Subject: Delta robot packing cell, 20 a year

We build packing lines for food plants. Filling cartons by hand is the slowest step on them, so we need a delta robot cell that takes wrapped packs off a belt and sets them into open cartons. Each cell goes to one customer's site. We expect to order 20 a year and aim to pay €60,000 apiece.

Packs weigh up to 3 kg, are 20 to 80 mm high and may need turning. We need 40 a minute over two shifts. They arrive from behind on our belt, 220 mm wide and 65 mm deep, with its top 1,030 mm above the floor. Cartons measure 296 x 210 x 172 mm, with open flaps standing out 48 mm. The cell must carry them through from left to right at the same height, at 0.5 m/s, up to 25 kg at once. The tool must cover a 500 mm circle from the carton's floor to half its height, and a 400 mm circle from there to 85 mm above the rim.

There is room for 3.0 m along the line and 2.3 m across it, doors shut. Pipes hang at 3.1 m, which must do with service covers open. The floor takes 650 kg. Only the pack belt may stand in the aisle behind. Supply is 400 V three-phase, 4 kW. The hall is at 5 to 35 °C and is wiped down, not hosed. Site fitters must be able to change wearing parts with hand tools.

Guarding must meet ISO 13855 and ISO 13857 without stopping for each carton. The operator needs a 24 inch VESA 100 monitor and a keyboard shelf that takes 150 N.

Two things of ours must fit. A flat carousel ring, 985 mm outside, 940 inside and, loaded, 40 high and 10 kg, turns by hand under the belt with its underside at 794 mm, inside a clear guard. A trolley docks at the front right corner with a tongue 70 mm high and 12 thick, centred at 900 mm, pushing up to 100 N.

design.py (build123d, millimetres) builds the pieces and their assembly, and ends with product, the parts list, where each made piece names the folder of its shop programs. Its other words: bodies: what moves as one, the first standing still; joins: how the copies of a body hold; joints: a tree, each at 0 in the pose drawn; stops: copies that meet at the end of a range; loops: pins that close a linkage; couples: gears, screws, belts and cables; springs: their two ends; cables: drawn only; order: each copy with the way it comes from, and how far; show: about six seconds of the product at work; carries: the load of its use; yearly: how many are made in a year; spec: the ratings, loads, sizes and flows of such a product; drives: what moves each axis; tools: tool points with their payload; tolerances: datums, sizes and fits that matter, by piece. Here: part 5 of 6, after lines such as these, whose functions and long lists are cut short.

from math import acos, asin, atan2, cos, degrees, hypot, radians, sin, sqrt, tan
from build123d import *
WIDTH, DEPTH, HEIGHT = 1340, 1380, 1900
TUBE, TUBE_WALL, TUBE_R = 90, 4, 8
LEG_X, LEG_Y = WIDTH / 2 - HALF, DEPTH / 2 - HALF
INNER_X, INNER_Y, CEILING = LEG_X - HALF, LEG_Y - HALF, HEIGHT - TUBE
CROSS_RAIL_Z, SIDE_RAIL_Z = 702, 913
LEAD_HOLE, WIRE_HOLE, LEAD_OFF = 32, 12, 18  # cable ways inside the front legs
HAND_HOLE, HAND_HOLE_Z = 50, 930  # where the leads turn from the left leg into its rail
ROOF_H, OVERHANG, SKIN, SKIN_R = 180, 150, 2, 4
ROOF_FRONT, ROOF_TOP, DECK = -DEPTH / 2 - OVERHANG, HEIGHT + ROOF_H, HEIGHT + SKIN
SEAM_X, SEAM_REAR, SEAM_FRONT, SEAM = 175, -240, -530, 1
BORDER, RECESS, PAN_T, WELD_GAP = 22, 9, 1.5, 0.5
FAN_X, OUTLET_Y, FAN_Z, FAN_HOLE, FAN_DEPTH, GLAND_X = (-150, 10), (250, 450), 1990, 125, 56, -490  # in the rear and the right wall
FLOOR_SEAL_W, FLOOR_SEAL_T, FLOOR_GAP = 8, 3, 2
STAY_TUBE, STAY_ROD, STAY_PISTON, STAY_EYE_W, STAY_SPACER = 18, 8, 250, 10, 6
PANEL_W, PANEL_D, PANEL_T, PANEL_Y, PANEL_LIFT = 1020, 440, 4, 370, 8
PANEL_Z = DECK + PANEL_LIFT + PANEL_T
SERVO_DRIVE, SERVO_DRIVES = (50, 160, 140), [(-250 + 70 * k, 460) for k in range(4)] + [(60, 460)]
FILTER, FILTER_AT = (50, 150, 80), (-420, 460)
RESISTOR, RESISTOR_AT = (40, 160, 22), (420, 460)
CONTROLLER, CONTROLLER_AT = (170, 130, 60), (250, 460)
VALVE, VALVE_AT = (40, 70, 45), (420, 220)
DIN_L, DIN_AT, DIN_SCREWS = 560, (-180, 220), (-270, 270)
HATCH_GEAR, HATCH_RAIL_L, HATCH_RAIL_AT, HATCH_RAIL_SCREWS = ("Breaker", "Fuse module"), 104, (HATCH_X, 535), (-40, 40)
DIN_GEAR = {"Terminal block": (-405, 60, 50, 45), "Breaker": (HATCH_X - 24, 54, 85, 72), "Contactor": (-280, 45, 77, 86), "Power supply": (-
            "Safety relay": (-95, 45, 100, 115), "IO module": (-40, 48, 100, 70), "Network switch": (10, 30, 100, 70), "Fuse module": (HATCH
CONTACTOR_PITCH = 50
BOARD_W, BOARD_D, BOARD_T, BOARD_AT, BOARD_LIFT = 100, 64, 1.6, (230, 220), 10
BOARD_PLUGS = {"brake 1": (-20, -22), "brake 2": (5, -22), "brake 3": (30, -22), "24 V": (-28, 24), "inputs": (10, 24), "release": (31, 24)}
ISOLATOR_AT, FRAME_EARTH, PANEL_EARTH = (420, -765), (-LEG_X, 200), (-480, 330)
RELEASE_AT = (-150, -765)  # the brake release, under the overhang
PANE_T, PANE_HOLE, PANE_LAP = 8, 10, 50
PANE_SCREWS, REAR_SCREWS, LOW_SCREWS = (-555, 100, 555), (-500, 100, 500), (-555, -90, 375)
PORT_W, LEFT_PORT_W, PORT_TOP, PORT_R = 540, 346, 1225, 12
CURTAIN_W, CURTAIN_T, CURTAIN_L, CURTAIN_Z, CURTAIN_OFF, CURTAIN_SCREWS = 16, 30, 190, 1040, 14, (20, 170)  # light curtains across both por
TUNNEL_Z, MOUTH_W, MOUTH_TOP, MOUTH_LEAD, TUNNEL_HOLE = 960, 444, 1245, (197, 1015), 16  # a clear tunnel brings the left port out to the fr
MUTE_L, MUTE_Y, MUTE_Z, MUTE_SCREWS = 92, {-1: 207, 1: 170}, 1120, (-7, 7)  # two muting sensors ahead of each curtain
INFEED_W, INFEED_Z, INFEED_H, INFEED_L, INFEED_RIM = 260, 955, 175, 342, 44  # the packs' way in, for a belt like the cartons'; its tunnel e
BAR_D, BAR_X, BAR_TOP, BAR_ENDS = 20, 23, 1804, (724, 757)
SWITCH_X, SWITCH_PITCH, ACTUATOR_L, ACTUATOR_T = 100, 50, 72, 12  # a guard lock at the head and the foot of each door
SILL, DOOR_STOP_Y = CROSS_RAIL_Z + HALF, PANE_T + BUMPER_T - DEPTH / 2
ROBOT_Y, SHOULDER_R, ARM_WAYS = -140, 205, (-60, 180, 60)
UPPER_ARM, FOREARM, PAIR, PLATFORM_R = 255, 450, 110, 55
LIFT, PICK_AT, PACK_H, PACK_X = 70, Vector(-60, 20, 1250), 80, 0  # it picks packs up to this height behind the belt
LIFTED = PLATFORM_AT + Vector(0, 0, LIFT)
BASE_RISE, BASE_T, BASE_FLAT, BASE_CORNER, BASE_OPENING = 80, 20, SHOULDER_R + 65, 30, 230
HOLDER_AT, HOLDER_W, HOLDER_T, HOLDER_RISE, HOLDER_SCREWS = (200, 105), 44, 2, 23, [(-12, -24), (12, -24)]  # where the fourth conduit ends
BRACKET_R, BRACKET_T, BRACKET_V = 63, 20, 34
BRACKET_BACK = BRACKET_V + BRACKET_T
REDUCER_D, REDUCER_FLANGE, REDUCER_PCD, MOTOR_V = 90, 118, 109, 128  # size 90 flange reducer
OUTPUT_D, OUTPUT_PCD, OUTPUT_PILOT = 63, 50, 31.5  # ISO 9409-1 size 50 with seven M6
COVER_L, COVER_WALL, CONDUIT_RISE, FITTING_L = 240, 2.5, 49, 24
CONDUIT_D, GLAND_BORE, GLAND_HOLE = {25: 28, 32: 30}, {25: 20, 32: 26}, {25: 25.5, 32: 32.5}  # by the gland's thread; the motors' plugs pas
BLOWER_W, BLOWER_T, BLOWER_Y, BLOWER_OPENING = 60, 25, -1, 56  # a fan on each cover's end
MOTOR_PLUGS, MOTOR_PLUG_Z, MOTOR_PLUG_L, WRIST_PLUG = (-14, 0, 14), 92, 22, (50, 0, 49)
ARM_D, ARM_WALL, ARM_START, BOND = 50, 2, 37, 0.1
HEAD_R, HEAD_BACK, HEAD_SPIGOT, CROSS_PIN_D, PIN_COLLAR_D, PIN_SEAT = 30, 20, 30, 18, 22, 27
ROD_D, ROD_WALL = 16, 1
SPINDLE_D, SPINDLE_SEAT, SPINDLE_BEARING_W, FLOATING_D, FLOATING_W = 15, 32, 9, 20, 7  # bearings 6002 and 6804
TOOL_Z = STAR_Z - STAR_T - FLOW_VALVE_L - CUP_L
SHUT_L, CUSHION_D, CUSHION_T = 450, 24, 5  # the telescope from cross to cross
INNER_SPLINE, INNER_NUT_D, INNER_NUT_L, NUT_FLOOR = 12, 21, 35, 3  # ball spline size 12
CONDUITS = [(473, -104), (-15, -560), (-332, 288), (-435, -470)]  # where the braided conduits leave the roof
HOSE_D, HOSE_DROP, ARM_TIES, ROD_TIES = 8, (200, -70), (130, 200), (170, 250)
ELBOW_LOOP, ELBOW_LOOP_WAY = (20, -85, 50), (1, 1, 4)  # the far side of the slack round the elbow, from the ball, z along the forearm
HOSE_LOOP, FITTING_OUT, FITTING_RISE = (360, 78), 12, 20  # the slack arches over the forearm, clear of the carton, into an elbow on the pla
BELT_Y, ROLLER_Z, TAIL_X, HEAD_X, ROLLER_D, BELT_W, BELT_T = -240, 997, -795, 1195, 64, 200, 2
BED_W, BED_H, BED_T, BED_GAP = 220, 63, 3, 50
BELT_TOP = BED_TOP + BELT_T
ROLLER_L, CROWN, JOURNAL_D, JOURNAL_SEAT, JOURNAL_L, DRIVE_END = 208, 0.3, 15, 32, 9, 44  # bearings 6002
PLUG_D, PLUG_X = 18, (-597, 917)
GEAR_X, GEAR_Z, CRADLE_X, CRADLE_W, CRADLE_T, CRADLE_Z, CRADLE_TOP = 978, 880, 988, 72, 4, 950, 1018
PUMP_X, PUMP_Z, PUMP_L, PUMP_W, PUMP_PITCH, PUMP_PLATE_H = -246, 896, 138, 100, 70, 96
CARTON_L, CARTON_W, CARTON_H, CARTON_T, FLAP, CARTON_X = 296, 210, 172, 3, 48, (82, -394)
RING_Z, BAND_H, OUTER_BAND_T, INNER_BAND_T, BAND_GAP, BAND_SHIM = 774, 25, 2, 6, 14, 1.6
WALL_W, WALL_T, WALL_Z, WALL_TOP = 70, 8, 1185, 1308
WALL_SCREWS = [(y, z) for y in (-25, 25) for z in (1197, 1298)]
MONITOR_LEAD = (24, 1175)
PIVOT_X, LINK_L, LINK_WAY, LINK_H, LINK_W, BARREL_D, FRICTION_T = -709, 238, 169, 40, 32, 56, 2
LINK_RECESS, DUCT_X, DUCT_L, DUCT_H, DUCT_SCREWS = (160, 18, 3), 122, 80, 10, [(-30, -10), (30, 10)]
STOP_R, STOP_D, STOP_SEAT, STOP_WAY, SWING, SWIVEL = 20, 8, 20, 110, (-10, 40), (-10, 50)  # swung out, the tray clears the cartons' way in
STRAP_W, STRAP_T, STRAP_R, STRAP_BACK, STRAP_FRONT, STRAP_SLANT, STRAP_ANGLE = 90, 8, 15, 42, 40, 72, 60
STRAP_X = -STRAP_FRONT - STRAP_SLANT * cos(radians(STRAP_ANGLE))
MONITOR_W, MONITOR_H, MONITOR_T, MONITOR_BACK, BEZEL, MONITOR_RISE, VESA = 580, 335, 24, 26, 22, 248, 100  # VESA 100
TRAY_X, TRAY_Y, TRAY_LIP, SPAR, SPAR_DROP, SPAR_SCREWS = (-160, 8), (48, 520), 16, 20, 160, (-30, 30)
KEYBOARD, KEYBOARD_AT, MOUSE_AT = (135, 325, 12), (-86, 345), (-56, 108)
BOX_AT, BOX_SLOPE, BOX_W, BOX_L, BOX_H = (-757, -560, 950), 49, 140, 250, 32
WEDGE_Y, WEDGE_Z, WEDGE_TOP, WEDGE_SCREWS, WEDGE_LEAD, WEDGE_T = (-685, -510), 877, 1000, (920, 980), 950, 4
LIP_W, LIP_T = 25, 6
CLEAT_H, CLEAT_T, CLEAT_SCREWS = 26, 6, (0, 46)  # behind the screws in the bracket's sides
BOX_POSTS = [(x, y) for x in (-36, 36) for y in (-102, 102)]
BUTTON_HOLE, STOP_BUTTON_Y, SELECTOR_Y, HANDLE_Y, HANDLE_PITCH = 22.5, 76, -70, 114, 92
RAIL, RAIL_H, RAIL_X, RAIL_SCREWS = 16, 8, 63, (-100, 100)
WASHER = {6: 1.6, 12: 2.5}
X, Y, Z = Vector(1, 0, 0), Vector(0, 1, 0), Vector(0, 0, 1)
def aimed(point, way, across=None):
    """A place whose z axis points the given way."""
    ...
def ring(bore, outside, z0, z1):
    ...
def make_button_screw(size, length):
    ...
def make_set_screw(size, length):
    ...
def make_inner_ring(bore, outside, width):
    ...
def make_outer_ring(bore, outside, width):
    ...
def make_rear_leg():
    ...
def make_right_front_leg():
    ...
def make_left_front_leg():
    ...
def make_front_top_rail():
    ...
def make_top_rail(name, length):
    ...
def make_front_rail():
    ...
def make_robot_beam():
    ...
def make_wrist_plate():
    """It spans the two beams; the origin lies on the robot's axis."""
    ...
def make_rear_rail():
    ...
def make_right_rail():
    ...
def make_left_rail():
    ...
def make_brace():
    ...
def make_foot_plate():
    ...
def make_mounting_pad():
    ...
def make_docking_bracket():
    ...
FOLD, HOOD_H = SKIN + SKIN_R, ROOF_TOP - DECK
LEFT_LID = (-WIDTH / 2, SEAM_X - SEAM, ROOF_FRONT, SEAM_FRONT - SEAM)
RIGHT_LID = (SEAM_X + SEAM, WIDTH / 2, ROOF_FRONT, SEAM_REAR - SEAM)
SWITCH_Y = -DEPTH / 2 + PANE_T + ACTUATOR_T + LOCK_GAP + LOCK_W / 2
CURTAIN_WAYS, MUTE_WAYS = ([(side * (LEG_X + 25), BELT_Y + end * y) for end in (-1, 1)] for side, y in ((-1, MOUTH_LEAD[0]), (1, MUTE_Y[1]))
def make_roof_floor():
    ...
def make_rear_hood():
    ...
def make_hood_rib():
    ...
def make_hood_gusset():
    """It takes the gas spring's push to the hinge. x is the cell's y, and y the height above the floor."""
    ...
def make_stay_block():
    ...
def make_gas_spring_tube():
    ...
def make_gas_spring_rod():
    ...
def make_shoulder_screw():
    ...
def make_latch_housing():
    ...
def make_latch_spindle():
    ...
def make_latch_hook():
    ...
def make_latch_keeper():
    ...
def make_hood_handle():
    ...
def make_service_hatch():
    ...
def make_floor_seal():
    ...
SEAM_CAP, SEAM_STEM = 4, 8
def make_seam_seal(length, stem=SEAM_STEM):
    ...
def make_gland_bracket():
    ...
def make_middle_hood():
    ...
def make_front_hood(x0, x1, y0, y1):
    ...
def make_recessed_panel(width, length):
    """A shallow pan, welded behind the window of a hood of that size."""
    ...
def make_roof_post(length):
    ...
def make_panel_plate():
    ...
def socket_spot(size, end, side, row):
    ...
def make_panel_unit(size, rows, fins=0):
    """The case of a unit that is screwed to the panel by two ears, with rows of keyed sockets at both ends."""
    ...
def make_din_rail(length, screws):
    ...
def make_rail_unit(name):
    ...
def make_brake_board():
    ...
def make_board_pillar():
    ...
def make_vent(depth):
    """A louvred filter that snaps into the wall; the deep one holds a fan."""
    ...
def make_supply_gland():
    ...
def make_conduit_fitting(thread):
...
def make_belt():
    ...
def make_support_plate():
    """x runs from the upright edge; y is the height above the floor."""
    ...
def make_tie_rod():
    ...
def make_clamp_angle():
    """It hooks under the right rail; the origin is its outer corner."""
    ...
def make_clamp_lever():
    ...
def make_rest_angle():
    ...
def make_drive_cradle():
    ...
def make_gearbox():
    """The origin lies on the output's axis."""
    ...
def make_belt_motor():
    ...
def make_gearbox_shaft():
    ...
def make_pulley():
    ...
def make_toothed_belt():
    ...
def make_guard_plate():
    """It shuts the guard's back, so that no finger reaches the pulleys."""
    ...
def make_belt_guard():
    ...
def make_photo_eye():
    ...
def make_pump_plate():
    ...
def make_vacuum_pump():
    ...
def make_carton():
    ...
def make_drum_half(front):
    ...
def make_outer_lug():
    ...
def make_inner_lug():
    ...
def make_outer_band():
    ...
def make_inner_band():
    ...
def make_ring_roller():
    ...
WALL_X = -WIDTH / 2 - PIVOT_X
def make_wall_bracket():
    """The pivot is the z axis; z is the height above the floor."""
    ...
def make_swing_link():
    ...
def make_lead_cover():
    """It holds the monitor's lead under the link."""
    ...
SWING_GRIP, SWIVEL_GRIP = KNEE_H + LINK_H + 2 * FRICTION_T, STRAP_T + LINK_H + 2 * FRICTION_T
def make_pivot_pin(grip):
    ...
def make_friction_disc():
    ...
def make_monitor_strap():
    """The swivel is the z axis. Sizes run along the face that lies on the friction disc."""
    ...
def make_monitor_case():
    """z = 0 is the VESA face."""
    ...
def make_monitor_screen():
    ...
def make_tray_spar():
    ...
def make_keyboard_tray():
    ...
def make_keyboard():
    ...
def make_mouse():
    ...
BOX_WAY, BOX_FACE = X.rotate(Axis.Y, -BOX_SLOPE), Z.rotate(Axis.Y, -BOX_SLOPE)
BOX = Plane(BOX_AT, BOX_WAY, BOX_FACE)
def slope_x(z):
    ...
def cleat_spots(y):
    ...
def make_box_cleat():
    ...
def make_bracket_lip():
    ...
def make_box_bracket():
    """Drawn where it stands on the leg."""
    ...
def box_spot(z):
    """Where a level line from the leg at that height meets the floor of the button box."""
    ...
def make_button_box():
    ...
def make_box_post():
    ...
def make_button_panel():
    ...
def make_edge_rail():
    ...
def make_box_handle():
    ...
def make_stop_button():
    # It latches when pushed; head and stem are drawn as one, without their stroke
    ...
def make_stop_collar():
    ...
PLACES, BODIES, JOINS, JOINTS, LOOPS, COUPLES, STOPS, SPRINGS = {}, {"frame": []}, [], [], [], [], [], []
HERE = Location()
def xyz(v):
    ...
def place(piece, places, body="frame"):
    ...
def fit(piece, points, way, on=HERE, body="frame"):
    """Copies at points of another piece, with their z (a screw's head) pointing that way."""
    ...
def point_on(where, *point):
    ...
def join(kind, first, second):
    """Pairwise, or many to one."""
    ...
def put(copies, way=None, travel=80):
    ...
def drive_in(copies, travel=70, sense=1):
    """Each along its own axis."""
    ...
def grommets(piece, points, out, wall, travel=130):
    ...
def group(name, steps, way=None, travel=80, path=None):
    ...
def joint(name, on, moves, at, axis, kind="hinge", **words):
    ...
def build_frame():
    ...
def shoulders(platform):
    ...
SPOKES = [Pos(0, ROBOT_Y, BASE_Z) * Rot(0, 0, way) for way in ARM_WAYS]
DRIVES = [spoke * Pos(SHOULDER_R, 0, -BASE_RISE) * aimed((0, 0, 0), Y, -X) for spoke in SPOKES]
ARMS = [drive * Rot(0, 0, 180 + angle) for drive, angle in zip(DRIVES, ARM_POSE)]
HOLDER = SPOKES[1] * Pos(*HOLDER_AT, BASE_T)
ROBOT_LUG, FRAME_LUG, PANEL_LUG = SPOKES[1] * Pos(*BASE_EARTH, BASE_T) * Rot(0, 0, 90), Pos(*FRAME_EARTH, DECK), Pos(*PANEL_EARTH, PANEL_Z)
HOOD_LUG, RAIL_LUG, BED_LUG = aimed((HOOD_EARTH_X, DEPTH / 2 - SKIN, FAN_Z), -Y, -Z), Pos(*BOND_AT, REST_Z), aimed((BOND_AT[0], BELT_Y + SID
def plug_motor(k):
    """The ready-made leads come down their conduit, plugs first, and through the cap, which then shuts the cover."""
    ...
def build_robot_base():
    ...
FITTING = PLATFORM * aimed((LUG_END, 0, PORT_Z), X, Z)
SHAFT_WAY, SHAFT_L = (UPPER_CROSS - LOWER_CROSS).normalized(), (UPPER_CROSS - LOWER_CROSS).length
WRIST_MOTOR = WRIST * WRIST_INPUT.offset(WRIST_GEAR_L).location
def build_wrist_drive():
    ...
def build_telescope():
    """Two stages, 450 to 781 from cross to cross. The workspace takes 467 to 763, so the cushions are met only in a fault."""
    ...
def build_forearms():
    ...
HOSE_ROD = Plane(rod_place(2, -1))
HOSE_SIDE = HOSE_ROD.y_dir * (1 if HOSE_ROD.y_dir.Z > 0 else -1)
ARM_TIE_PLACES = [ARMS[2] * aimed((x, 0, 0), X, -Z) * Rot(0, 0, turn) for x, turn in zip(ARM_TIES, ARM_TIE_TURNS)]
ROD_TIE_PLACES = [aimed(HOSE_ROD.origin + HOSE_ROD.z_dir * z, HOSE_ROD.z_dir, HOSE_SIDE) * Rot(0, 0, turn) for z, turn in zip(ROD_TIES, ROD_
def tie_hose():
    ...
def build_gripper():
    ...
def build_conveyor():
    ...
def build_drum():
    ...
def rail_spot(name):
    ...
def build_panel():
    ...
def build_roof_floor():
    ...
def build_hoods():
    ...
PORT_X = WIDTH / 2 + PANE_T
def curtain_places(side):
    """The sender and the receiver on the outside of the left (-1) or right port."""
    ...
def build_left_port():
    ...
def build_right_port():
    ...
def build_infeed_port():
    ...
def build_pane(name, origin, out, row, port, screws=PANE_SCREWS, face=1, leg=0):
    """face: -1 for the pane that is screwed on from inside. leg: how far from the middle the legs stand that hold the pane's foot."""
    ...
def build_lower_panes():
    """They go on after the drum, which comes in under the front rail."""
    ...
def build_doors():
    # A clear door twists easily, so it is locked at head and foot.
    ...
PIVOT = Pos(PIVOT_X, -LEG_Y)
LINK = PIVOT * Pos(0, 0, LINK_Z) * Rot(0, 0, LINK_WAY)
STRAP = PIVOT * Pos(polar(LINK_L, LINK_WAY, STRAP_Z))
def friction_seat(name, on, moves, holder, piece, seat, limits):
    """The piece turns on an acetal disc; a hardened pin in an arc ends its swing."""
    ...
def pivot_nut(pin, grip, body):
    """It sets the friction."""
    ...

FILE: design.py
def build_operator_station():
    bracket, link, strap = place("Wall bracket", PIVOT), place("Swing link", LINK, "swing arm"), place("Monitor strap", STRAP, "console")
    steps = put(bracket, -X) + drive_in(fit("Button screw M6x20", [(WALL_X - WALL_T, y, z) for y, z in WALL_SCREWS], -X, PIVOT))
    swing_pin, swivel_pin = LINK * Pos(0, 0, LINK_H + FRICTION_T), STRAP * Pos(0, 0, STRAP_T)
    steps += friction_seat("swing", "frame", "swing arm", bracket, link, LINK, SWING) + put(link, Z) + put(place("Friction disc", LINK * Pos(0, 0, LINK_H)), Z)
    steps += put(place("Swing pin", swing_pin), Z, 120) + pivot_nut(swing_pin, SWING_GRIP, "frame")
    duct = LINK * Pos(DUCT_X, 0, 0)
    steps += put(place("Lead cover", duct, "swing arm"), -Z) + drive_in(fit("Button screw M4x16", [(*spot, -DUCT_H) for spot in DUCT_SCREWS], -Z, duct, "swing arm"))
    post = place("Swivel pin", swivel_pin, "console")
    join("weld", post, strap)
    steps += friction_seat("swivel", "swing arm", "console", link, strap, STRAP * Rot(0, 0, STOP_WAY), SWIVEL) + group("strap", put(strap) + put(post, Z, 100), Z, 100)
    steps += put(place("Friction disc", swivel_pin * Pos(0, 0, -SWIVEL_GRIP), "console"), -Z) + pivot_nut(swivel_pin, SWIVEL_GRIP, "console")
    table = STRAP * Pos(0, 0, SPAR / 2 - SPAR_DROP)
    spar, tray = place("Tray spar", STRAP * Pos(STRAP_X, 0, -SPAR_DROP), "console"), place("Keyboard tray", table, "console")
    join("weld", spar, tray)
    steps += group("tray", put(tray) + put(spar, -Z), Y, 100) + drive_in(fit("Button screw M8x20", [(STRAP_X - STRAP_T, y, -SPAR_DROP) for y in SPAR_SCREWS], -X, STRAP, "console"))
    screen = STRAP * aimed((STRAP_BACK, 0, MONITOR_RISE), -X, Y)
    steps += put(place("Monitor case", screen, "console") + place("Monitor screen", screen, "console"), -X)
    steps += drive_in(fit("Button screw M4x16", [(a * VESA / 2, b * VESA / 2, -STRAP_T) for a in (-1, 1) for b in (-1, 1)], -Z, screen, "console"))
    loose = place("Keyboard", table * Pos(*KEYBOARD_AT, 2), "console") + place("Mouse", table * Pos(*MOUSE_AT, 2), "console")
    join("rests", loose, tray)

    wedge, box, posts = place("Box bracket", HERE), place("Button box", BOX.location), fit("Box post", [(*spot, 2) for spot in BOX_POSTS], Z, BOX.location)
    lip = place("Bracket lip", Pos(slope_x(WEDGE_Z + LIP_T) + LIP_W / 2, sum(WEDGE_Y) / 2, WEDGE_Z + LIP_T / 2))
    cleats = place("Box cleat", [BOX.location * aimed((0, y - BOX_AT[1], 0), -Y, X) for y in (WEDGE_Y[0] + WEDGE_T + CLEAT_T, WEDGE_Y[1] - WEDGE_T)])
    join("weld", cleats + posts, box)
    join("weld", lip, wedge)
    steps += put(loose, Z) + group("box bracket", put(wedge) + put(lip, -Z) + grommets("Small grommet", [(-WIDTH / 2 - WEDGE_T, -LEG_Y, WEDGE_LEAD)], -X, wedge[0]), -X)
    steps += drive_in(fit("Button screw M6x16", [(-WIDTH / 2 - WEDGE_T, -LEG_Y, z) for z in WEDGE_SCREWS], -X), 30)
    steps += group("button box", put(box) + put(cleats, -BOX_FACE) + drive_in(posts), BOX_FACE)
    steps += drive_in([screw for y, out in zip(WEDGE_Y, (-Y, Y)) for screw in fit("Button screw M5x12", cleat_spots(y), out)], 30)
    under, face = BOX.location * Pos(0, 0, BOX_H), BOX.location * Pos(0, 0, BOX_H + 3)
    trim = place("Edge rail", [face * Pos(side * RAIL_X, 0) for side in (-1, 1)]) + place("Box handle", [face * Pos(0, side * HANDLE_Y) for side in (-1, 1)])
    spots = [(a * HANDLE_PITCH / 2, b * HANDLE_Y) for a in (-1, 1) for b in (-1, 1)] + [(a * RAIL_X, y) for a in (-1, 1) for y in RAIL_SCREWS]
    panel = put(place("Button panel", under)) + put(trim, BOX_FACE) + drive_in(fit("Button screw M4x8", spots, -Z, under))
    panel += put(place("Stop contact block", under * Pos(0, STOP_BUTTON_Y)) + place("Selector contact block", under * Pos(0, SELECTOR_Y)), -BOX_FACE) + put(place("Stop collar", face * Pos(0, STOP_BUTTON_Y)), BOX_FACE)
    panel += put(place("Emergency stop button", face * Pos(0, STOP_BUTTON_Y)) + place("Selector knob", face * Pos(0, SELECTOR_Y)), BOX_FACE)
    return steps + group("button panel", panel, BOX_FACE) + drive_in(fit("Button screw M5x12", BOX_POSTS, Z, face))


def set_cartons():
    cartons, ahead = [], shoulders(LIFTED)
    for k, x in enumerate(CARTON_X, 1):
        cartons += place("Carton", Pos(x, BELT_Y, BELT_TOP), f"carton {k}")
        joint(f"carton {k}", "frame", f"carton {k}", (x, BELT_Y, BELT_TOP), X, "slide", range=[0, HEAD_X - CARTON_X[0]], loose=True, after=ahead)
        ahead = {**ahead, f"carton {k}": HEAD_X - CARTON_X[0]}
    lifted = {copy: xyz(SHAFT_WAY * LIFT) for body in ("platform", "tool", "lower cross", "telescope tube") for copy in BODIES[body]}
    return [{**put([carton], X, 1800)[0], "aside": lifted} for carton in cartons[::-1]]


ORDER = (build_frame() + build_pane("Left pane", X * (PANE_T - INNER_X), -X, SIDE_RAIL_Z, build_left_port(), face=-1) + build_robot_base() + build_roof_floor() + build_wrist_drive()
         + build_telescope() + build_gripper() + build_panel() + [step for k in range(3) for step in plug_motor(k)] + build_hoods()
         + build_pane("Right pane", X * WIDTH / 2, X, SIDE_RAIL_Z, build_right_port(), leg=LEG_Y) + build_conveyor() + set_cartons() + build_forearms() + tie_hose() + build_drum()
         + build_lower_panes() + build_pane("Rear pane", Y * DEPTH / 2, Y, CROSS_RAIL_Z, build_infeed_port(), REAR_SCREWS, leg=LEG_X) + build_doors() + build_operator_station())


# Cables and hoses
# Each line is a whole cable with all its cores. Ducts, ties and plugs in the roof are left out

CABLES = []
POWER, MOTOR, ENCODER, SIGNAL, DC, EARTH, BRAID, HOSE = "black rubber", "#d9661f rubber", "#2f8a4a rubber", "grey rubber", "#27408b rubber", "#9ab52a rubber", "#3c3e42 steel", "#c9ced2 plastic"
FRONT, REAR, OVER, LOW = -1, 1, PANEL_Z + 140, DECK + 50


def rounded(corners, radius):
    """Points and directions along a fixed run whose corners are bent to that radius, where there is room."""
    corners = [Vector(corner) for corner in corners]
    runs = [b - a for a, b in zip(corners, corners[1:])]
    needs = [0] + [radius * tan(radians(a.get_angle(b) / 2)) for a, b in zip(runs, runs[1:])] + [0]
    shares = [min(1, 0.97 * run.length / (a + b + 0.001)) for run, a, b in zip(runs, needs, needs[1:])]
    spots = [(corners[0], runs[0])]
    for k in range(1, len(runs)):
        back = needs[k] * min(shares[k - 1:k + 1])
        spots += [(corners[k] + run.normalized() * back * sense, run) for run, sense in ((runs[k - 1], -1), (runs[k], 1)) if back > 0.2]
    return [["frame", xyz(spot), xyz(run.normalized())] for spot, run in spots + [(corners[-1], runs[-1])]]


def cable(diameter, finish, *corners, then=()):
    CABLES.append({"d": diameter, "finish": finish, "through": rounded(corners, 4 * diameter) + [[body, xyz(spot), xyz(Vector(way).normalized())] for body, spot, way in then]})


def socket(size, at, end, side, row=0, out=36):
    """A socket on the panel, and the point where its lead may turn."""
    spot = Vector(*at, PANEL_Z) + socket_spot(size, end, side, row)
    return [spot, spot + Y * end * out]


def terminal(name, end, x=0, z=20, out=36):
    spot = rail_spot(name) + Vector(x, end * DIN_GEAR[name][2] / 2, z)
    return [spot, spot + Y * end * out]


def header(name):
    spot = Vector(*BOARD_AT, PANEL_Z + BOARD_LIFT + BOARD_T) + Vector(BOARD_PLUGS[name])
    return [spot, spot + Z * 60]


def lug(where, out=24):
    return [point_on(where, reach, 0, 3) for reach in (20, 20 + out)]


def raised(end, z=OVER):
    return end + [Vector(end[-1].X, end[-1].Y, z)]


def wire(diameter, finish, start, end, *between):
    cable(diameter, finish, *start, *between, *end[::-1])


def down_leg(side, x, y, level):
    """From the roof down the inside of a front leg; x and y keep the leads apart."""
    top = Vector(side * (LEG_X - LEAD_OFF) + x, -LEG_Y - LEAD_OFF + y, LOW + 2 * y)
    return [Vector(top.X, 60, top.Z), top, Vector(top.X, top.Y, level)]


def tied_run(body, ties, tube):
    """The hose winds along a tube of that diameter from one tie to the next."""
    first, last = (Plane(tie) for tie in ties)
    apart = (tube + HOSE_D) / 2
    start, end = (tie.origin + tie.x_dir * apart for tie in (first, last))
    middle = (first.origin + last.origin) / 2 + (first.x_dir + last.x_dir).normalized() * apart
    slant = last.origin - first.origin + (last.x_dir - first.x_dir) * 2 * apart
    return [(body, start, first.z_dir), (body, middle, slant), (body, end, last.z_dir)]


def wire_power():
    drive = lambda k, *where: socket(SERVO_DRIVE, SERVO_DRIVES[k], *where)
    isolator = [[Vector(ISOLATOR_AT[0] + x, y, DECK + 40) for y in (ISOLATOR_AT[1] + 27, x * -2)] for x in (-12, 12)]
    wire(13, POWER, [Vector(GLAND_X, DEPTH / 2 + 75, CEILING)] + [Vector(GLAND_X, y, FAN_Z) for y in (DEPTH / 2 + 75, 370)], terminal("Terminal block", REAR, 10, out=55))
    wire(10, POWER, terminal("Terminal block", FRONT, out=220), isolator[1])
    wire(10, POWER, isolator[0], terminal("Breaker", FRONT, -8, out=465))
    wire(7, POWER, terminal("Breaker", FRONT, -12, 40, 170), socket(FILTER, FILTER_AT, FRONT, -1, 1, 56))
    wire(7, POWER, socket(FILTER, FILTER_AT, FRONT, 1, 1), terminal("Contactor", REAR, z=35, out=60))
    wire(7, POWER, terminal("Contactor", FRONT, -5), terminal("Contactor", FRONT, CONTACTOR_PITCH + 5))
    wire(7, POWER, terminal("Contactor", REAR, CONTACTOR_PITCH), drive(0, FRONT, -1, 3))
    wire(7, POWER, socket(FILTER, FILTER_AT, FRONT, 1), terminal("Power supply", REAR, -15, 45))
    wire(7, POWER, socket(FILTER, FILTER_AT, FRONT, -1, out=50), terminal("IO module", REAR, -14, 45, 60))
    for k in range(4):
        for diameter, finish, row in ((7, POWER, 3), (5, DC, 2), (5, ENCODER, 1)):
            wire(diameter, finish, drive(k, FRONT, 1, row, 28), drive(k + 1, FRONT, -1, row, 28))
    wire(7, POWER, drive(4, REAR, 1, 3, 60), socket(RESISTOR, RESISTOR_AT, REAR, -1, out=60))
    wire(4, EARTH, terminal("Terminal block", REAR, 1), lug(FRAME_LUG), point_on(FRAME_LUG, 130, 80, 30))
    wire(4, EARTH, terminal("Terminal block", REAR, 19), lug(PANEL_LUG))
    cable(4, EARTH, *terminal("Terminal block", REAR, -20, out=20), (-460, 300, PANEL_Z + 20), (-460, 600, PANEL_Z + 20), (-420, 600, DECK + 10), (-420, 635, DECK + 10), (-440, 635, DECK + 10),
          then=[("hood", lug(HOOD_LUG)[0], Z)])
    wire(4, EARTH, lug(RAIL_LUG, 30), lug(BED_LUG, 30))


def wire_controls():
    fused = lambda x, z: raised(terminal("Fuse module", FRONT, x, z, 150))
    wire(6, DC, raised(terminal("Power supply", FRONT, 20, 8, 50)), fused(-15, 12))
    wire(4, DC, fused(15, 20), raised(terminal("Safety relay", FRONT, -12, out=72)))
    wire(4, DC, fused(0, 20), raised(terminal("IO module", FRONT, -12, out=60)))
    wire(4, DC, fused(-15, 20), raised(terminal("Network switch", FRONT, -5, out=30)))
    wire(4, DC, fused(15, 49), raised(socket(CONTROLLER, CONTROLLER_AT, FRONT, 1, out=60)))
    for x, z in zip(FAN_X, (50, 60)):  # along the hinge, where the hood moves least
        start, y = terminal("Fuse module", REAR, 15, z, 22), DEPTH / 2 + 25 - z
        tied = [("hood", (x - 30, y, DECK + 16), X), ("hood", (x, DEPTH / 2 - FAN_DEPTH - 6, DECK + 16), -Y), ("hood", (x, DEPTH / 2 - FAN_DEPTH, FAN_Z), Y)]
        cable(4, DC, *start, (start[0].X, y, DECK + 8), (x - 130, y, DECK + 8), then=tied)
    wire(5, DC, raised(terminal("Safety relay", REAR, 14, 85, 24)), raised(header("24 V")))
    release = [[Vector(RELEASE_AT[0] + x, y, DECK + 18) for y in (RELEASE_AT[1] + 16, 20 - x)] for x in (-8, 8)]
    wire(4, DC, fused(0, 49), raised(terminal("Contactor", REAR, -12, 62, 24)))
    wire(4, DC, terminal("Contactor", REAR, 14, 62, 24), terminal("Contactor", REAR, CONTACTOR_PITCH - 4, 62, 24))
    wire(4, DC, terminal("Contactor", FRONT, CONTACTOR_PITCH + 15, 36, 60), release[0])
    wire(4, DC, release[1], header("release"), (BOARD_AT[0] + 70, 100, PANEL_Z + 70))
    wire(4, SIGNAL, terminal("Safety relay", REAR, 10, out=24), terminal("IO module", REAR, -12, out=24))
    for x in (0, CONTACTOR_PITCH):
        wire(4, DC, terminal("Safety relay", FRONT, -12, 50 + x / 5, 80), terminal("Contactor", FRONT, x, 50 + x / 5, 90))
    wire(5, DC, terminal("Safety relay", REAR, 0, 61, 44), socket(SERVO_DRIVE, SERVO_DRIVES[0], FRONT, -1, 2, 60))
    wire(5, ENCODER, socket(CONTROLLER, CONTROLLER_AT, FRONT, -1), socket(SERVO_DRIVE, SERVO_DRIVES[4], FRONT, 1, 1))
    wire(5, ENCODER, socket(CONTROLLER, CONTROLLER_AT, FRONT, -1, 1, 70), terminal("Network switch", REAR, out=50))
    wire(5, ENCODER, terminal("Network switch", REAR, 4, 40), terminal("IO module", REAR, 4, 40))
    for k, at in enumerate(SERVO_DRIVES[:3]):
        start, end = socket(SERVO_DRIVE, at, REAR, -1, out=48 - 6 * k), [spot + X * 5 * (k - 1) for spot in raised(header("inputs"), OVER - 11)]
        wire(4, SIGNAL, start, end, *[(136 - 6 * k, y, OVER - 11) for y in (start[1].Y, 300)])
    wire(4, DC, terminal("IO module", FRONT, 18, 30, 50), socket(VALVE, VALVE_AT, FRONT, -1, out=59))
    wire(4, SIGNAL, socket(VALVE, VALVE_AT, REAR, -1, out=50), terminal("IO module", REAR, 4, 12, 40))
    for side in (-1, 1):
        wire(5, SIGNAL, terminal("Safety relay", FRONT, side * 8, 90), raised([Vector(side * SWITCH_X, SWITCH_Y, CEILING - 2)], PANEL_Z + 90), (side * 8 - 95, -400, PANEL_Z + 90))
        level = CROSS_RAIL_Z + 4 * side
        cable(5, SIGNAL, *terminal("Safety relay", FRONT, 16, 84 + 4 * side, 110), *down_leg(1, 4 * side, 9, level + 160), (LEG_X + 4 * side, SWITCH_Y, level), *[(side * SWITCH_X, SWITCH_Y, z) for z in (level, SILL + 2)])


def wire_robot():
    bends = [[], [(*CONDUITS[1], 1530), (-SHOULDER_R, CONDUITS[1][1], 1530)], []]
    for k, (drive, reach) in enumerate(zip(DRIVES, (110, 102, 184))):
        at, inward = lambda x, v, y=CONDUIT_RISE: point_on(drive, x, y, v), -Plane(drive).z_dir
        end, across = BRACKET_BACK + COVER_L, Plane(drive).x_dir
        way = [Vector(*CONDUITS[k], HEIGHT - FITTING_L), *bends[k], at(0, end + FITTING_L + reach), at(0, end + FITTING_L)]
        starts = socket(SERVO_DRIVE, SERVO_DRIVES[k], FRONT, -1, out=90), raised(header(f"brake {k + 1}")), socket(SERVO_DRIVE, SERVO_DRIVES[k], FRONT, 1, out=90)
        leads = [(d, finish, start, across * x, [("frame", spot, inward) for spot in (at(x, end - 10), at(plug, MOTOR_V + MOTOR_PLUG_Z + MOTOR_PLUG_L))])
                 for d, finish, start, x, plug in zip((8, 4, 6), (MOTOR, DC, ENCODER), starts, (-7, 1, 8), MOTOR_PLUGS)]
        to_fan = [("frame", at(0, end - 6, CONDUIT_RISE - 6), inward), ("frame", at(0, end - 19, CONDUIT_RISE - 21), -Z), ("frame", at(0, end, BLOWER_Y + 12), -inward)]
        conduit(32, way, leads + [(4, DC, raised(terminal("Fuse module", FRONT, 8 * k - 8, 64, 170)), -Z * 6, to_fan)])
    for d, finish, side in ((7, MOTOR, -1), (6, ENCODER, 1)):
        start, plug = socket(SERVO_DRIVE, SERVO_DRIVES[3], FRONT, side, out=260), point_on(WRIST_MOTOR, *WRIST_PLUG) - Y * side * 6
        wire(d, finish, start, [plug, plug + X * (50 + side * 6)])

    x, y = CONDUITS[3]
    held = lambda u, v: point_on(HOLDER, u, v, HOLDER_RISE)
    level, drop = held(0, 0).Z, point_on(SPOKES[2], *HOSE_DROP, BASE_T + HOLDER_RISE)
    way = [Vector(x, y, HEIGHT - FITTING_L), (x, y, 1580), (x + 175, y, 1580), (x + 175, y, level), held(0, 90), held(0, FITTING_L)]
    along = rounded([held(3, 0), held(3, -110), (-140, drop.Y - 20, level), drop, drop - Z * 90], 4 * HOSE_D)
    # Only the ties hold the hose: between them it runs free over the elbow's head and round the outside of the joint, in a slack loop.
    over_head = point_on(ARM_TIE_PLACES[1], HEAD_R + HOSE_D, 0, UPPER_ARM - ARM_TIES[1])
    slack = [("upper arm 3", over_head, Plane(ARMS[2]).x_dir), ("forearm 3a", HOSE_ROD.from_local_coords(ELBOW_LOOP), HOSE_ROD.from_local_coords(ELBOW_LOOP_WAY) - HOSE_ROD.origin)]
    along += tied_run("upper arm 3", ARM_TIE_PLACES, ARM_D) + slack + tied_run("forearm 3a", ROD_TIE_PLACES, ROD_D)
    arch = HOSE_ROD.origin + HOSE_ROD.z_dir * HOSE_LOOP[0] + HOSE_SIDE * HOSE_LOOP[1]
    along += [("forearm 3a", arch, HOSE_ROD.z_dir - HOSE_ROD.x_dir / 2), ("platform", point_on(FITTING, FITTING_RISE, 0, FITTING_OUT), -Z)]
    conduit(25, way, [(HOSE_D, HOSE, socket(VALVE, VALVE_AT, FRONT, 1, out=110) + [Vector(-200, 40, LOW)], -X * 3, along),
                      (4, EARTH, terminal("Terminal block", FRONT, -20, out=125), X * 5, rounded([held(-5, 0), held(-5, -40), *lug(ROBOT_LUG)[::-1]], 16))])


def conduit(thread, way, leads):
    """A braided conduit from the roof to the robot's base, and the leads that are drawn through it."""
    cable(CONDUIT_D[thread], BRAID, *way)
    inside = CABLES[-1]["through"]
    for diameter, finish, start, shift, ends in leads:
        mouth = way[0] + shift
        rest = [(body, Vector(spot) + shift, heading) for body, spot, heading in inside[1:]] + ends
        cable(diameter, finish, *start, (mouth.X, mouth.Y, start[-1].Z), mouth, then=rest)


def wire_cell():
    def rail(side, x, y, z):
        """Down a leg and along the inside of its side rail to the hole under the belt."""
        level = SIDE_RAIL_Z + z
        return down_leg(side, x, y, level + 160) + [Vector(side * LEG_X + x, -LEG_Y, level), Vector(side * LEG_X + x, BELT_Y - x, level)]

    cable(9, MOTOR, *socket(SERVO_DRIVE, SERVO_DRIVES[4], FRONT, -1, out=260), *rail(1, 0, 0, 0), (LEG_X + 70, BELT_Y, SIDE_RAIL_Z), (GEAR_X - 245, BELT_Y - 12, GEAR_Z), (GEAR_X - 204, BELT_Y - 12, GEAR_Z))
    cable(7, POWER, *terminal("IO module", FRONT, -12, 45, 100), *rail(-1, 0, -6.5, -6.5), (PUMP_X - PUMP_L, BELT_Y, SIDE_RAIL_Z - 6.5))
    cable(HOSE_D, HOSE, *raised(socket(VALVE, VALVE_AT, REAR, 1, out=50), OVER + 12), (-300, 150, OVER + 12), *rail(-1, 0, 6, 6), (PUMP_X - PUMP_L, BELT_Y, SIDE_RAIL_Z + 6))
    for x, lane in zip(EYE_X, (-7, 7)):
        behind, level = BELT_Y + SIDE + EYE_BACK + 40 + lane / 2, EYE_Z + 8
        cable(4, SIGNAL, *terminal("IO module", FRONT, 10 + lane, 45, 112 + lane), *rail(-1, lane, 3, 0), (-540, BELT_Y - lane, SIDE_RAIL_Z), (-540, behind, SIDE_RAIL_Z), (-540, behind, level),
              (x - 40, behind, level), (x, BELT_Y + SIDE + EYE_BACK + 14, level), (x, BELT_Y + SIDE + EYE_BACK + 14, EYE_Z + 40))
    for end, left, right, (x, y), muting in zip((-1, 1), curtain_places(-1), curtain_places(1), CURTAIN_WAYS, MUTE_WAYS):
        start, beam = lambda at, z: terminal("Safety relay", FRONT, at + 3 * end, z, 96 + 5 * end), PORT_X + CURTAIN_T / 2
        for lane, to, z in ((-1, left.position.Y, CURTAIN_Z), (1, BELT_Y + end * MUTE_Y[-1], MUTE_Z - 12)):
            way = [(x, SIDE_RAIL_Z), (x, MOUTH_LEAD[1]), (-beam, MOUTH_LEAD[1])]
            cable(4, SIGNAL, *start(-12, 37 + 3 * lane), *rail(-1, 8 * end, -7 * lane, -8)[:-1], (-LEG_X + 8 * end, -540, SIDE_RAIL_Z - 8), *[(u, y + 2.2 * lane * end, v) for u, v in way], (-beam, to, z))
        cable(4, SIGNAL, *start(12, 34), *rail(1, 8 * end, 0, 0), (beam, BELT_Y - 8 * end, SIDE_RAIL_Z), *[(beam, right.position.Y, z) for z in (SIDE_RAIL_Z, CURTAIN_Z)])
        cable(4, SIGNAL, *start(12, 40), *rail(1, 4 * end, -9, 8)[:-1], (LEG_X + 4 * end, -540, SIDE_RAIL_Z + 8), (*muting, SIDE_RAIL_Z + 8), (*muting, MUTE_Z - 12))
    slot = box_spot(WEDGE_LEAD)[1]
    for lane, inside in ((-1, [(46, slot, 17), (46, STOP_BUTTON_Y, 17), (16, STOP_BUTTON_Y, 17)]), (1, [(36, slot, 17), (16, SELECTOR_Y - 8, 17)])):
        through = [(x, -LEG_Y + 2.5 * lane, WEDGE_LEAD) for x in (-LEG_X - 15, -WIDTH / 2 - 20)]
        cable(4, SIGNAL, *terminal("Safety relay", FRONT, 8 * lane, 75, 130 + 8 * lane), *down_leg(-1, 7 * lane, -3, WEDGE_LEAD + 120), *through, *[BOX.from_local_coords(p) for p in [(inside[0][0], slot, -14), *inside]])
    link, lead = Plane(LINK), Vector(-LEG_X, MONITOR_LEAD[0] - LEG_Y, MONITOR_LEAD[1])
    along = [("swing arm", link.from_local_coords((DUCT_X + end * DUCT_L / 2, 0, -3.7)), link.x_dir) for end in (-1, 1)]
    along += [("swing arm", link.from_local_coords((DUCT_X + DUCT_L / 2 + 24, -26, -3.7)), -link.y_dir)]
    along += [("console", point_on(STRAP, STRAP_BACK - MONITOR_BACK / 2, 90, z), Z) for z in (60, MONITOR_RISE - 0.3 * MONITOR_H)]
    cable(6, POWER, *raised(socket(CONTROLLER, CONTROLLER_AT, FRONT, 1, 1, 80)), (-300, 100, OVER), *down_leg(-1, 0, 0, lead.Z + 160), lead, lead - X * 90, then=along)


wire_power()
wire_controls()
wire_robot()
wire_cell()

# One cycle: the tallest pack passes 5 over the rim, and the cups go down to 25 over the carton's floor.
CARRY_Z, INDEX = BELT_TOP + CARTON_H + PACK_H + 5 - TOOL_Z, PACK_X - CARTON_X[1]
ABOVE_PICK, ABOVE_CARTON, PLACE_AT = Vector(PICK_AT.X, PICK_AT.Y, CARRY_Z), Vector(PACK_X, BELT_Y, CARRY_Z), Vector(PACK_X, BELT_Y, BELT_TOP + CARTON_T + 25 - TOOL_Z)
SHOW = [{"move": shoulders(LIFTED + Z * 20), "seconds": 0.5},
        {"move": {**shoulders(ABOVE_PICK), "wrist": 180}, "seconds": 0.7},
        {"move": shoulders(PICK_AT), "seconds": 0.6},
        {"move": {"carton 1": INDEX, "carton 2": INDEX, "belt": round(degrees(2 * INDEX / (ROLLER_D + BELT_T)))}, "seconds": 1.6},
        {"move": shoulders(ABOVE_PICK), "seconds": 0.6},
        {"move": {**shoulders((ABOVE_PICK + ABOVE_CARTON) / 2), "wrist": 45}, "seconds": 0.4},
        {"move": {**shoulders(ABOVE_CARTON), "wrist": -90}, "seconds": 0.4},
        *({"move": shoulders(ABOVE_CARTON + (PLACE_AT - ABOVE_CARTON) * share), "seconds": 0.35} for share in (0.3, 0.6, 1))]


def copies(piece, shape):
    return [where * shape for where in PLACES[piece]]


if __name__ == "__main__":
    assembly = Compound(children=[
        *copies("Foot plate", make_foot_plate()),  # Foot plate
        *copies("Left front leg", make_left_front_leg()),  # Left front leg
        *copies("Right front leg", make_right_front_leg()),  # Right front leg
        *copies("Rear leg", make_rear_leg()),  # Rear leg
        *copies("Front rail", make_front_rail()),  # Front rail
        *copies("Right rail", make_right_rail()),  # Right rail
        *copies("Rear rail", make_rear_rail()),  # Rear rail
        *copies("Left rail", make_left_rail()),  # Left rail
        *copies("Front top rail", make_front_top_rail()),  # Front top rail
        *copies("Right top rail", make_top_rail("Right top rail", DEPTH)),  # Right top rail
        *copies("Rear top rail", make_top_rail("Rear top rail", WIDTH)),  # Rear top rail
        *copies("Left top rail", make_top_rail("Left top rail", DEPTH)),  # Left top rail
        *copies("Brace", make_brace()),  # Brace
        *copies("Mounting pad", make_mounting_pad()),  # Mounting pad
        *copies("Docking bracket", make_docking_bracket()),  # Docking bracket
        *copies("Roof floor", make_roof_floor()),  # Roof floor
        *copies("Gland bracket", make_gland_bracket()),  # Gland bracket
        *copies("Rear hood", make_rear_hood()),  # Rear hood
        *copies("Hood rib", make_hood_rib()),  # Hood rib
        *copies("Hood gusset", make_hood_gusset()),  # Hood gusset
        *copies("Stay block", make_stay_block()),  # Stay block
        *copies("Latch keeper", make_latch_keeper()),  # Latch keeper

        *copies("Gas spring tube", make_gas_spring_tube()),  # Gas spring tube
        *copies("Gas spring rod", make_gas_spring_rod()),  # Gas spring rod
        *copies("Stay spacer", ring(8.1, 14, 0, STAY_SPACER)),  # Stay spacer
        *copies("Shoulder screw, thread lock", make_shoulder_screw()),  # Shoulder screw, thread lock
        *copies("Latch housing", make_latch_housing()),  # Latch housing
        *copies("Latch spindle", make_latch_spindle()),  # Latch spindle
        *copies("Latch hook", make_latch_hook()),  # Latch hook
        *copies("Latch nut", make_gland_nut(22)),  # Latch nut
        *copies("Hood handle", make_hood_handle()),  # Hood handle
        *copies("Service hatch", make_service_hatch()),  # Service hatch
        *copies("Middle hood", make_middle_hood()),  # Middle hood
        *copies("Left hood", make_front_hood(*LEFT_LID)),  # Left hood
        *copies("Right hood", make_front_hood(*RIGHT_LID)),  # Right hood
        *copies("Left top panel", make_recessed_panel(LEFT_LID[1] - LEFT_LID[0], LEFT_LID[3] - LEFT_LID[2])),  # Left top panel
        *copies("Right top panel", make_recessed_panel(RIGHT_LID[1] - RIGHT_LID[0], RIGHT_LID[3] - RIGHT_LID[2])),  # Right top panel
        *copies("Left front panel", make_recessed_panel(LEFT_LID[1] - LEFT_LID[0], HOOD_H)),  # Left front panel
        *copies("Right front panel", make_recessed_panel(RIGHT_LID[1] - RIGHT_LID[0], HOOD_H)),  # Right front panel
        *copies("Roof post", make_roof_post(HOOD_H - SKIN)),  # Roof post
        *copies("Lid post", make_roof_post(HOOD_H - SKIN - RECESS)),  # Lid post
        *copies("Floor seal", make_floor_seal()),  # Floor seal
        *copies("Rear seam seal", make_seam_seal(WIDTH - 2 * FOLD)),  # Rear seam seal
        *copies("Front seam seal", make_seam_seal(SEAM_X - SEAM_CAP - LEFT_LID[0] - FOLD)),  # Front seam seal
        *copies("Middle seam seal", make_seam_seal(SEAM_REAR - SEAM_CAP - ROOF_FRONT - FOLD)),  # Middle seam seal
        *copies("Wall seam seal", make_seam_seal(HOOD_H - SEAM_STEM - FLOOR_SEAL_T)),  # Wall seam seal
        *copies("Side seam seal", make_seam_seal(HOOD_H - SEAM_STEM - FLOOR_SEAL_T, SKIN)),  # Side seam seal
        *copies("Robot beam", make_robot_beam()),  # Robot beam
        *copies("Wrist plate", make_wrist_plate()),  # Wrist plate
        *copies("Door stop", make_door_stop()),  # Door stop
        *copies("Rear pane", make_rear_pane()),  # Rear pane
        *copies("Right pane", make_right_pane()),  # Right pane
        *copies("Left pane", make_left_pane()),  # Left pane
        *copies("Front lower pane", make_front_lower_pane()),  # Front lower pane
        *copies("Left lower pane", make_left_lower_pane()),  # Left lower pane
        *copies("Port shield", make_port_shield()),  # Port shield
        *copies("Tunnel mouth", make_tunnel_mouth()),  # Tunnel mouth
        *copies("Tunnel wall", make_tunnel_wall()),  # Tunnel wall
        *copies("Tunnel roof", make_tunnel_plate(LEFT_PORT_W + 2 * PANE_T, WIDTH / 2 - INNER_X)),  # Tunnel roof
        *copies("Infeed flange", make_infeed_flange()),  # Infeed flange
        *copies("Infeed wall", make_tunnel_plate(INFEED_H, INFEED_L)),  # Infeed wall
        *copies("Infeed deck", make_tunnel_plate(INFEED_W + 2 * PANE_T, INFEED_L)),  # Infeed deck
        *copies("Light curtain sender", make_curtain_bar()),  # Light curtain sender
        *copies("Light curtain receiver", make_curtain_bar()),  # Light curtain receiver
        *copies("Muting sensor", make_muting_sensor()),  # Muting sensor
        *copies("Door", make_door()),  # Door
        *copies("Long door bar", make_door_bar(BAR_ENDS[0])),  # Long door bar
        *copies("Short door bar", make_door_bar(BAR_ENDS[1])),  # Short door bar
        *copies("Bar block", make_bar_block()),  # Bar block
        *copies("Hinge frame leaf", make_hinge_frame_leaf()),  # Hinge frame leaf
        *copies("Hinge door leaf", make_hinge_door_leaf()),  # Hinge door leaf
        *copies("Guard lock", make_guard_lock()),  # Guard lock
        *copies("Guard lock bolt", make_lock_bolt()),  # Guard lock bolt
        *copies("Door actuator", make_door_actuator()),  # Door actuator
        *copies("Door bumper", make_door_bumper()),  # Door bumper
        *copies("Base plate", make_base_plate()),  # Base plate
        *copies("Hanger", make_hanger()),  # Hanger
        *copies("Conduit holder", make_conduit_holder()),  # Conduit holder
        *copies("Drive bracket", make_drive_bracket()),  # Drive bracket
        *copies("Drive cover", make_drive_cover()),  # Drive cover
        *copies("Cover cap", make_cover_cap()),  # Cover cap
        *copies("Motor fan", make_motor_fan()),  # Motor fan
        *copies("Eye bolt", make_eye_bolt()),  # Eye bolt
        *copies("Arm buffer", make_buffer()),  # Arm buffer
        *copies("Reducer housing", make_reducer_housing()),  # Reducer housing
        *copies("Reducer output bearing", ring(55.06, 80, 43.03, 55.97)),  # Reducer output bearing
        *copies("Reducer lip seal", ring(OUTPUT_D + 0.06, 80, BRACKET_V + 2, 42)),  # Reducer lip seal
        *copies("Reducer output", make_reducer_output()),  # Reducer output
        *copies("Reducer sun", make_reducer_sun()),  # Reducer sun
        *copies("Motor housing", make_motor_housing()),  # Motor housing
        *copies("Motor stator", ring(41, 68, 18, 72)),  # Motor stator
        *copies("Motor front bearing", ring(20.04, 42, 2, 13.97)),  # Motor front bearing
        *copies("Motor rear bearing", ring(15.04, 32, 76.03, 85)),  # Motor rear bearing
        *copies("Motor brake", ring(15.2, 64, 88, 114)),  # Motor brake
        *copies("Motor encoder", ring(8.1, 64, 120, 136)),  # Motor encoder
        *copies("Motor rotor", make_motor_rotor()),  # Motor rotor
        *copies("Motor plug", make_motor_plug()),  # Motor plug
        *copies("Arm hub", make_arm_hub()),  # Arm hub
        *copies("Hub cap", make_hub_cap()),  # Hub cap
        *copies("Arm tube", make_arm_tube()),  # Arm tube
        *copies("Elbow head", make_elbow_head()),  # Elbow head
        *copies("Elbow pin", make_elbow_pin()),  # Elbow pin
        *copies("Ball stud", make_ball_stud()),  # Ball stud
        *copies("Forearm socket", make_socket()),  # Forearm socket
        *copies("Socket liner", make_liner()),  # Socket liner
        *copies("Forearm tube", make_forearm_tube()),  # Forearm tube
        *copies("Forearm spring", make_forearm_spring()),  # Forearm spring
        *copies("Platform", make_platform()),  # Platform
        *copies("Hose fitting", make_hose_fitting()),  # Hose fitting
        *copies("Seal sleeve", make_seal_sleeve()),  # Seal sleeve
        *copies("Bearing retainer", make_bearing_retainer()),  # Bearing retainer
        *copies("Tool spindle", make_spindle()),  # Tool spindle
        *copies("Spindle nut", make_spindle_nut()),  # Spindle nut
        *copies("Spindle bearing outer ring", make_outer_ring(SPINDLE_D, SPINDLE_SEAT, SPINDLE_BEARING_W)),  # Spindle bearing outer ring
        *copies("Spindle bearing inner ring", make_inner_ring(SPINDLE_D, SPINDLE_SEAT, SPINDLE_BEARING_W)),  # Spindle bearing inner ring
        *copies("Floating bearing outer ring", make_outer_ring(FLOATING_D, SPINDLE_SEAT, FLOATING_W)),  # Floating bearing outer ring
        *copies("Floating bearing inner ring", make_inner_ring(FLOATING_D, SPINDLE_SEAT, FLOATING_W)),  # Floating bearing inner ring
        *copies("Spindle seal", make_o_ring(SEAL_ROOT)),  # Spindle seal
        *copies("Upper rotary seal", make_o_ring(SEAL_ROOTS[0])),  # Upper rotary seal
        *copies("Lower rotary seal", make_o_ring(SEAL_ROOTS[1])),  # Lower rotary seal
        *copies("Sleeve seal", make_o_ring(SLEEVE_ROOT)),  # Sleeve seal
        *copies("Manifold seal", make_o_ring(GASKET_SEAT[0], 2)),  # Manifold seal
        *copies("Gripper disc", make_gripper_disc()),  # Gripper disc
        *copies("Gripper manifold", make_manifold()),  # Gripper manifold
        *copies("Bonded seal", ring(5.2, 9, 0, 1)),  # Bonded seal
        *copies("Airway plug, thread sealant", make_set_screw(8, 6)),  # Airway plug, thread sealant
        *copies("Suction cup", make_suction_cup()),  # Suction cup
        *copies("Flow valve", make_flow_valve()),  # Flow valve
        *copies("Joint yoke", make_yoke()),  # Joint yoke
        *copies("Keyed yoke", make_keyed_yoke()),  # Keyed yoke
        *copies("Joint cross", make_joint_cross()),  # Joint cross
        *copies("Telescope piston", make_telescope_piston()),  # Telescope piston
        *copies("Telescope tube", make_telescope_tube()),  # Telescope tube
        *copies("Telescope bush", make_telescope_bush()),  # Telescope bush
        *copies("Telescope collar", make_telescope_collar()),  # Telescope collar
        *copies("Inner spline shaft", make_inner_spline_shaft()),  # Inner spline shaft
        *copies("Inner spline nut", make_spline_nut()),  # Inner spline nut
        *copies("Small cushion", ring(INNER_SPLINE + 0.4, CUSHION_D, 0, CUSHION_T)),  # Small cushion
        *copies("Wrist reducer housing", make_wrist_reducer_housing()),  # Wrist reducer housing
        *copies("Wrist bell", make_wrist_bell()),  # Wrist bell
        *copies("Wrist reducer output", make_wrist_reducer_output()),  # Wrist reducer output
        *copies("Wrist reducer sun", make_wrist_reducer_sun()),  # Wrist reducer sun
        *copies("Wrist motor housing", make_wrist_motor_housing()),  # Wrist motor housing
        *copies("Wrist motor stator", ring(28, 48, 12, 44)),  # Wrist motor stator
        *copies("Wrist motor front bearing", ring(15.04, 32, 1, 9.97)),  # Wrist motor front bearing
        *copies("Wrist motor rear bearing", ring(8.04, 22, 46.03, 53)),  # Wrist motor rear bearing
        *copies("Wrist motor encoder", ring(8.1, 44, 57, 71)),  # Wrist motor encoder
        *copies("Wrist motor rotor", make_wrist_motor_rotor()),  # Wrist motor rotor
        *copies("Conveyor bed", make_conveyor_bed()),  # Conveyor bed
        *copies("Tail roller", make_tail_roller()),  # Tail roller
        *copies("Head roller", make_head_roller()),  # Head roller
        *copies("Jack block", make_jack_block()),  # Jack block
        *copies("Support plate", make_support_plate()),  # Support plate
        *copies("Tie rod", make_tie_rod()),  # Tie rod
        *copies("Clamp angle", make_clamp_angle()),  # Clamp angle
        *copies("Rest angle", make_rest_angle()),  # Rest angle
        *copies("Drive cradle", make_drive_cradle()),  # Drive cradle
        *copies("Pump plate", make_pump_plate()),  # Pump plate
        *copies("Guard plate", make_guard_plate()),  # Guard plate
        *copies("Outer band", make_outer_band()),  # Outer band
        *copies("Inner band", make_inner_band()),  # Inner band
        *copies("End plate", make_end_plate()),  # End plate
        *copies("Tail plate", make_tail_plate()),  # Tail plate
        *copies("Bearing cap", make_bearing_cap()),  # Bearing cap
        *copies("Nip guard", make_nip_guard()),  # Nip guard
        *copies("Belt guard", make_belt_guard()),  # Belt guard
        *copies("Roller bearing outer ring", make_outer_ring(JOURNAL_D, JOURNAL_SEAT, JOURNAL_L)),  # Roller bearing outer ring
        *copies("Roller bearing inner ring", make_inner_ring(JOURNAL_D, JOURNAL_SEAT, JOURNAL_L)),  # Roller bearing inner ring
        *copies("Conveyor belt", make_belt()),  # Conveyor belt
        *copies("Blanking plug", make_blanking_plug(PLUG_D, BED_T)),  # Blanking plug
        *copies("Hand hole plug", make_blanking_plug(HAND_HOLE + 4, TUBE_WALL)),  # Hand hole plug
        *copies("Clamp lever", make_clamp_lever()),  # Clamp lever
        *copies("Belt gearbox", make_gearbox()),  # Belt gearbox
        *copies("Belt motor", make_belt_motor()),  # Belt motor
        *copies("Belt gearbox shaft", make_gearbox_shaft()),  # Belt gearbox shaft
        *copies("Toothed pulley", make_pulley()),  # Toothed pulley
        *copies("Toothed belt", make_toothed_belt()),  # Toothed belt
        *copies("Photo eye", make_photo_eye()),  # Photo eye
        *copies("Vacuum pump", make_vacuum_pump()),  # Vacuum pump
        *copies("Carton", make_carton()),  # Carton
        *copies("Front drum half", make_drum_half(True)),  # Front drum half
        *copies("Rear drum half", make_drum_half(False)),  # Rear drum half
        *copies("Outer drum lug", make_outer_lug()),  # Outer drum lug
        *copies("Inner drum lug", make_inner_lug()),  # Inner drum lug
        *copies("Ring roller", make_ring_roller()),  # Ring roller
        *copies("Ring spacer", ring(6.4, 11, 0, BAND_GAP)),  # Ring spacer
        *copies("Wall bracket", make_wall_bracket()),  # Wall bracket
        *copies("Swing link", make_swing_link()),  # Swing link
        *copies("Lead cover", make_lead_cover()),  # Lead cover
        *copies("Swing pin", make_pivot_pin(SWING_GRIP)),  # Swing pin
        *copies("Swivel pin", make_pivot_pin(SWIVEL_GRIP)),  # Swivel pin
        *copies("Friction disc", make_friction_disc()),  # Friction disc
        *copies("Monitor strap", make_monitor_strap()),  # Monitor strap
        *copies("Tray spar", make_tray_spar()),  # Tray spar
        *copies("Keyboard tray", make_keyboard_tray()),  # Keyboard tray
        *copies("Monitor case", make_monitor_case()),  # Monitor case
        *copies("Monitor screen", make_monitor_screen()),  # Monitor screen
        *copies("Keyboard", make_keyboard()),  # Keyboard
        *copies("Mouse", make_mouse()),  # Mouse
        *copies("Box bracket", make_box_bracket()),  # Box bracket
        *copies("Bracket lip", make_bracket_lip()),  # Bracket lip
        *copies("Box cleat", make_box_cleat()),  # Box cleat
        *copies("Button box", make_button_box()),  # Button box
        *copies("Box post", make_box_post()),  # Box post
        *copies("Button panel", make_button_panel()),  # Button panel
        *copies("Edge rail", make_edge_rail()),  # Edge rail
        *copies("Box handle", make_box_handle()),  # Box handle
        *copies("Emergency stop button", make_stop_button()),  # Emergency stop button
        *copies("Stop collar", make_stop_collar()),  # Stop collar
        *copies("Stop contact block", make_switch_block(32, 26)),  # Stop contact block
        *copies("Selector knob", make_switch_knob(32, 24)),  # Selector knob
        *copies("Selector contact block", make_switch_block(32, 26)),  # Selector contact block
        *copies("Isolator knob", make_switch_knob(48, 18)),  # Isolator knob
        *copies("Isolator block", make_switch_block(54, 62)),  # Isolator block
        *copies("Brake release button", make_push_button()),  # Brake release button
        *copies("Release contact block", make_switch_block(32, 26)),  # Release contact block
        *copies("Panel plate", make_panel_plate()),  # Panel plate
        *copies("Brake board", make_brake_board()),  # Brake board
        *copies("Shoulder servo drive", make_panel_unit(SERVO_DRIVE, 4, 15)),  # Shoulder servo drive
        *copies("Small servo drive", make_panel_unit(SERVO_DRIVE, 4, 8)),  # Small servo drive
        *copies("Mains filter", make_panel_unit(FILTER, 2)),  # Mains filter
        *copies("Braking resistor", make_panel_unit(RESISTOR, 1)),  # Braking resistor
        *copies("Motion controller", make_panel_unit(CONTROLLER, 2, 5)),  # Motion controller
        *copies("Vacuum valve", make_panel_unit(VALVE, 1)),  # Vacuum valve
        *copies("DIN rail", make_din_rail(DIN_L, DIN_SCREWS)),  # DIN rail
        *copies("Short DIN rail", make_din_rail(HATCH_RAIL_L, HATCH_RAIL_SCREWS)),  # Short DIN rail
        *copies("Terminal block", make_rail_unit("Terminal block")),  # Terminal block
        *copies("Breaker", make_rail_unit("Breaker")),  # Breaker
        *copies("Contactor", make_rail_unit("Contactor")),  # Contactor
        *copies("Power supply", make_rail_unit("Power supply")),  # Power supply
        *copies("Safety relay", make_rail_unit("Safety relay")),  # Safety relay
        *copies("IO module", make_rail_unit("IO module")),  # IO module
        *copies("Fuse module", make_rail_unit("Fuse module")),  # Fuse module
        *copies("Network switch", make_rail_unit("Network switch")),  # Network switch
        *copies("Board pillar", make_board_pillar()),  # Board pillar
        *copies("Panel spacer", ring(6.4, 14, 0, PANEL_LIFT)),  # Panel spacer
        *copies("Filter fan", make_vent(FAN_DEPTH)),  # Filter fan
        *copies("Outlet filter", make_vent(14)),  # Outlet filter
        *copies("Conduit fitting", make_conduit_fitting(25)),  # Conduit fitting
        *copies("Motor conduit fitting", make_conduit_fitting(32)),  # Motor conduit fitting
        *copies("Earth lug", make_earth_lug()),  # Earth lug
        *copies("Earth screw", make_button_screw(6, 16)),  # Earth screw
        *copies("Short earth screw", make_button_screw(6, 10)),  # Short earth screw
        *copies("Washer M6", ring(6.4, 12, 0, WASHER[6])),  # Washer M6
        *copies("Washer M12", ring(13, 24, 0, WASHER[12])),  # Washer M12
        *copies("Large grommet", make_grommet(LEAD_HOLE, 8)),  # Large grommet
        *copies("Small grommet", make_grommet(WIRE_HOLE, 8)),  # Small grommet
        *copies("Wide cable sleeve", make_grommet(LEAD_HOLE, TUBE + SKIN)),  # Wide cable sleeve
        *copies("Narrow cable sleeve", make_grommet(WIRE_HOLE, TUBE + SKIN)),  # Narrow cable sleeve
        *copies("Edge ferrule", make_grommet(LEAD_HOLE, 6, 0.045)),  # Edge ferrule
        *copies("Arm hose tie", make_hose_tie(ARM_D)),  # Arm hose tie
        *copies("Forearm hose tie", make_hose_tie(ROD_D)),  # Forearm hose tie
        *copies("Supply gland", make_supply_gland()),  # Supply gland
        *copies("Gland nut", make_gland_nut(25)),  # Gland nut
        *copies("Motor conduit nut", make_gland_nut(32)),  # Motor conduit nut
        *copies("Button screw M3x8", make_button_screw(3, 8)),  # Button screw M3x8
        *copies("Button screw M4x6", make_button_screw(4, 6)),  # Button screw M4x6
        *copies("Button screw M4x8", make_button_screw(4, 8)),  # Button screw M4x8
        *copies("Button screw M4x16", make_button_screw(4, 16)),  # Button screw M4x16
        *copies("Security screw M4x16", make_button_screw(4, 16)),  # Security screw M4x16
        *copies("Button screw M4x22", make_button_screw(4, 22)),  # Button screw M4x22
        *copies("Button screw M4x30", make_button_screw(4, 30)),  # Button screw M4x30
        *copies("Button screw M5x12", make_button_screw(5, 12)),  # Button screw M5x12
        *copies("Button screw M5x12, thread lock", make_button_screw(5, 12)),  # Button screw M5x12, thread lock
        *copies("Button screw M6x10", make_button_screw(6, 10)),  # Button screw M6x10
        *copies("Button screw M6x12", make_button_screw(6, 12)),  # Button screw M6x12
        *copies("Button screw M6x16", make_button_screw(6, 16)),  # Button screw M6x16
        *copies("Button screw M6x20", make_button_screw(6, 20)),  # Button screw M6x20
        *copies("Button screw M6x22", make_button_screw(6, 22)),  # Button screw M6x22
        *copies("Button screw M6x22, thread lock", make_button_screw(6, 22)),  # Button screw M6x22, thread lock
        *copies("Button screw M6x25", make_button_screw(6, 25)),  # Button screw M6x25
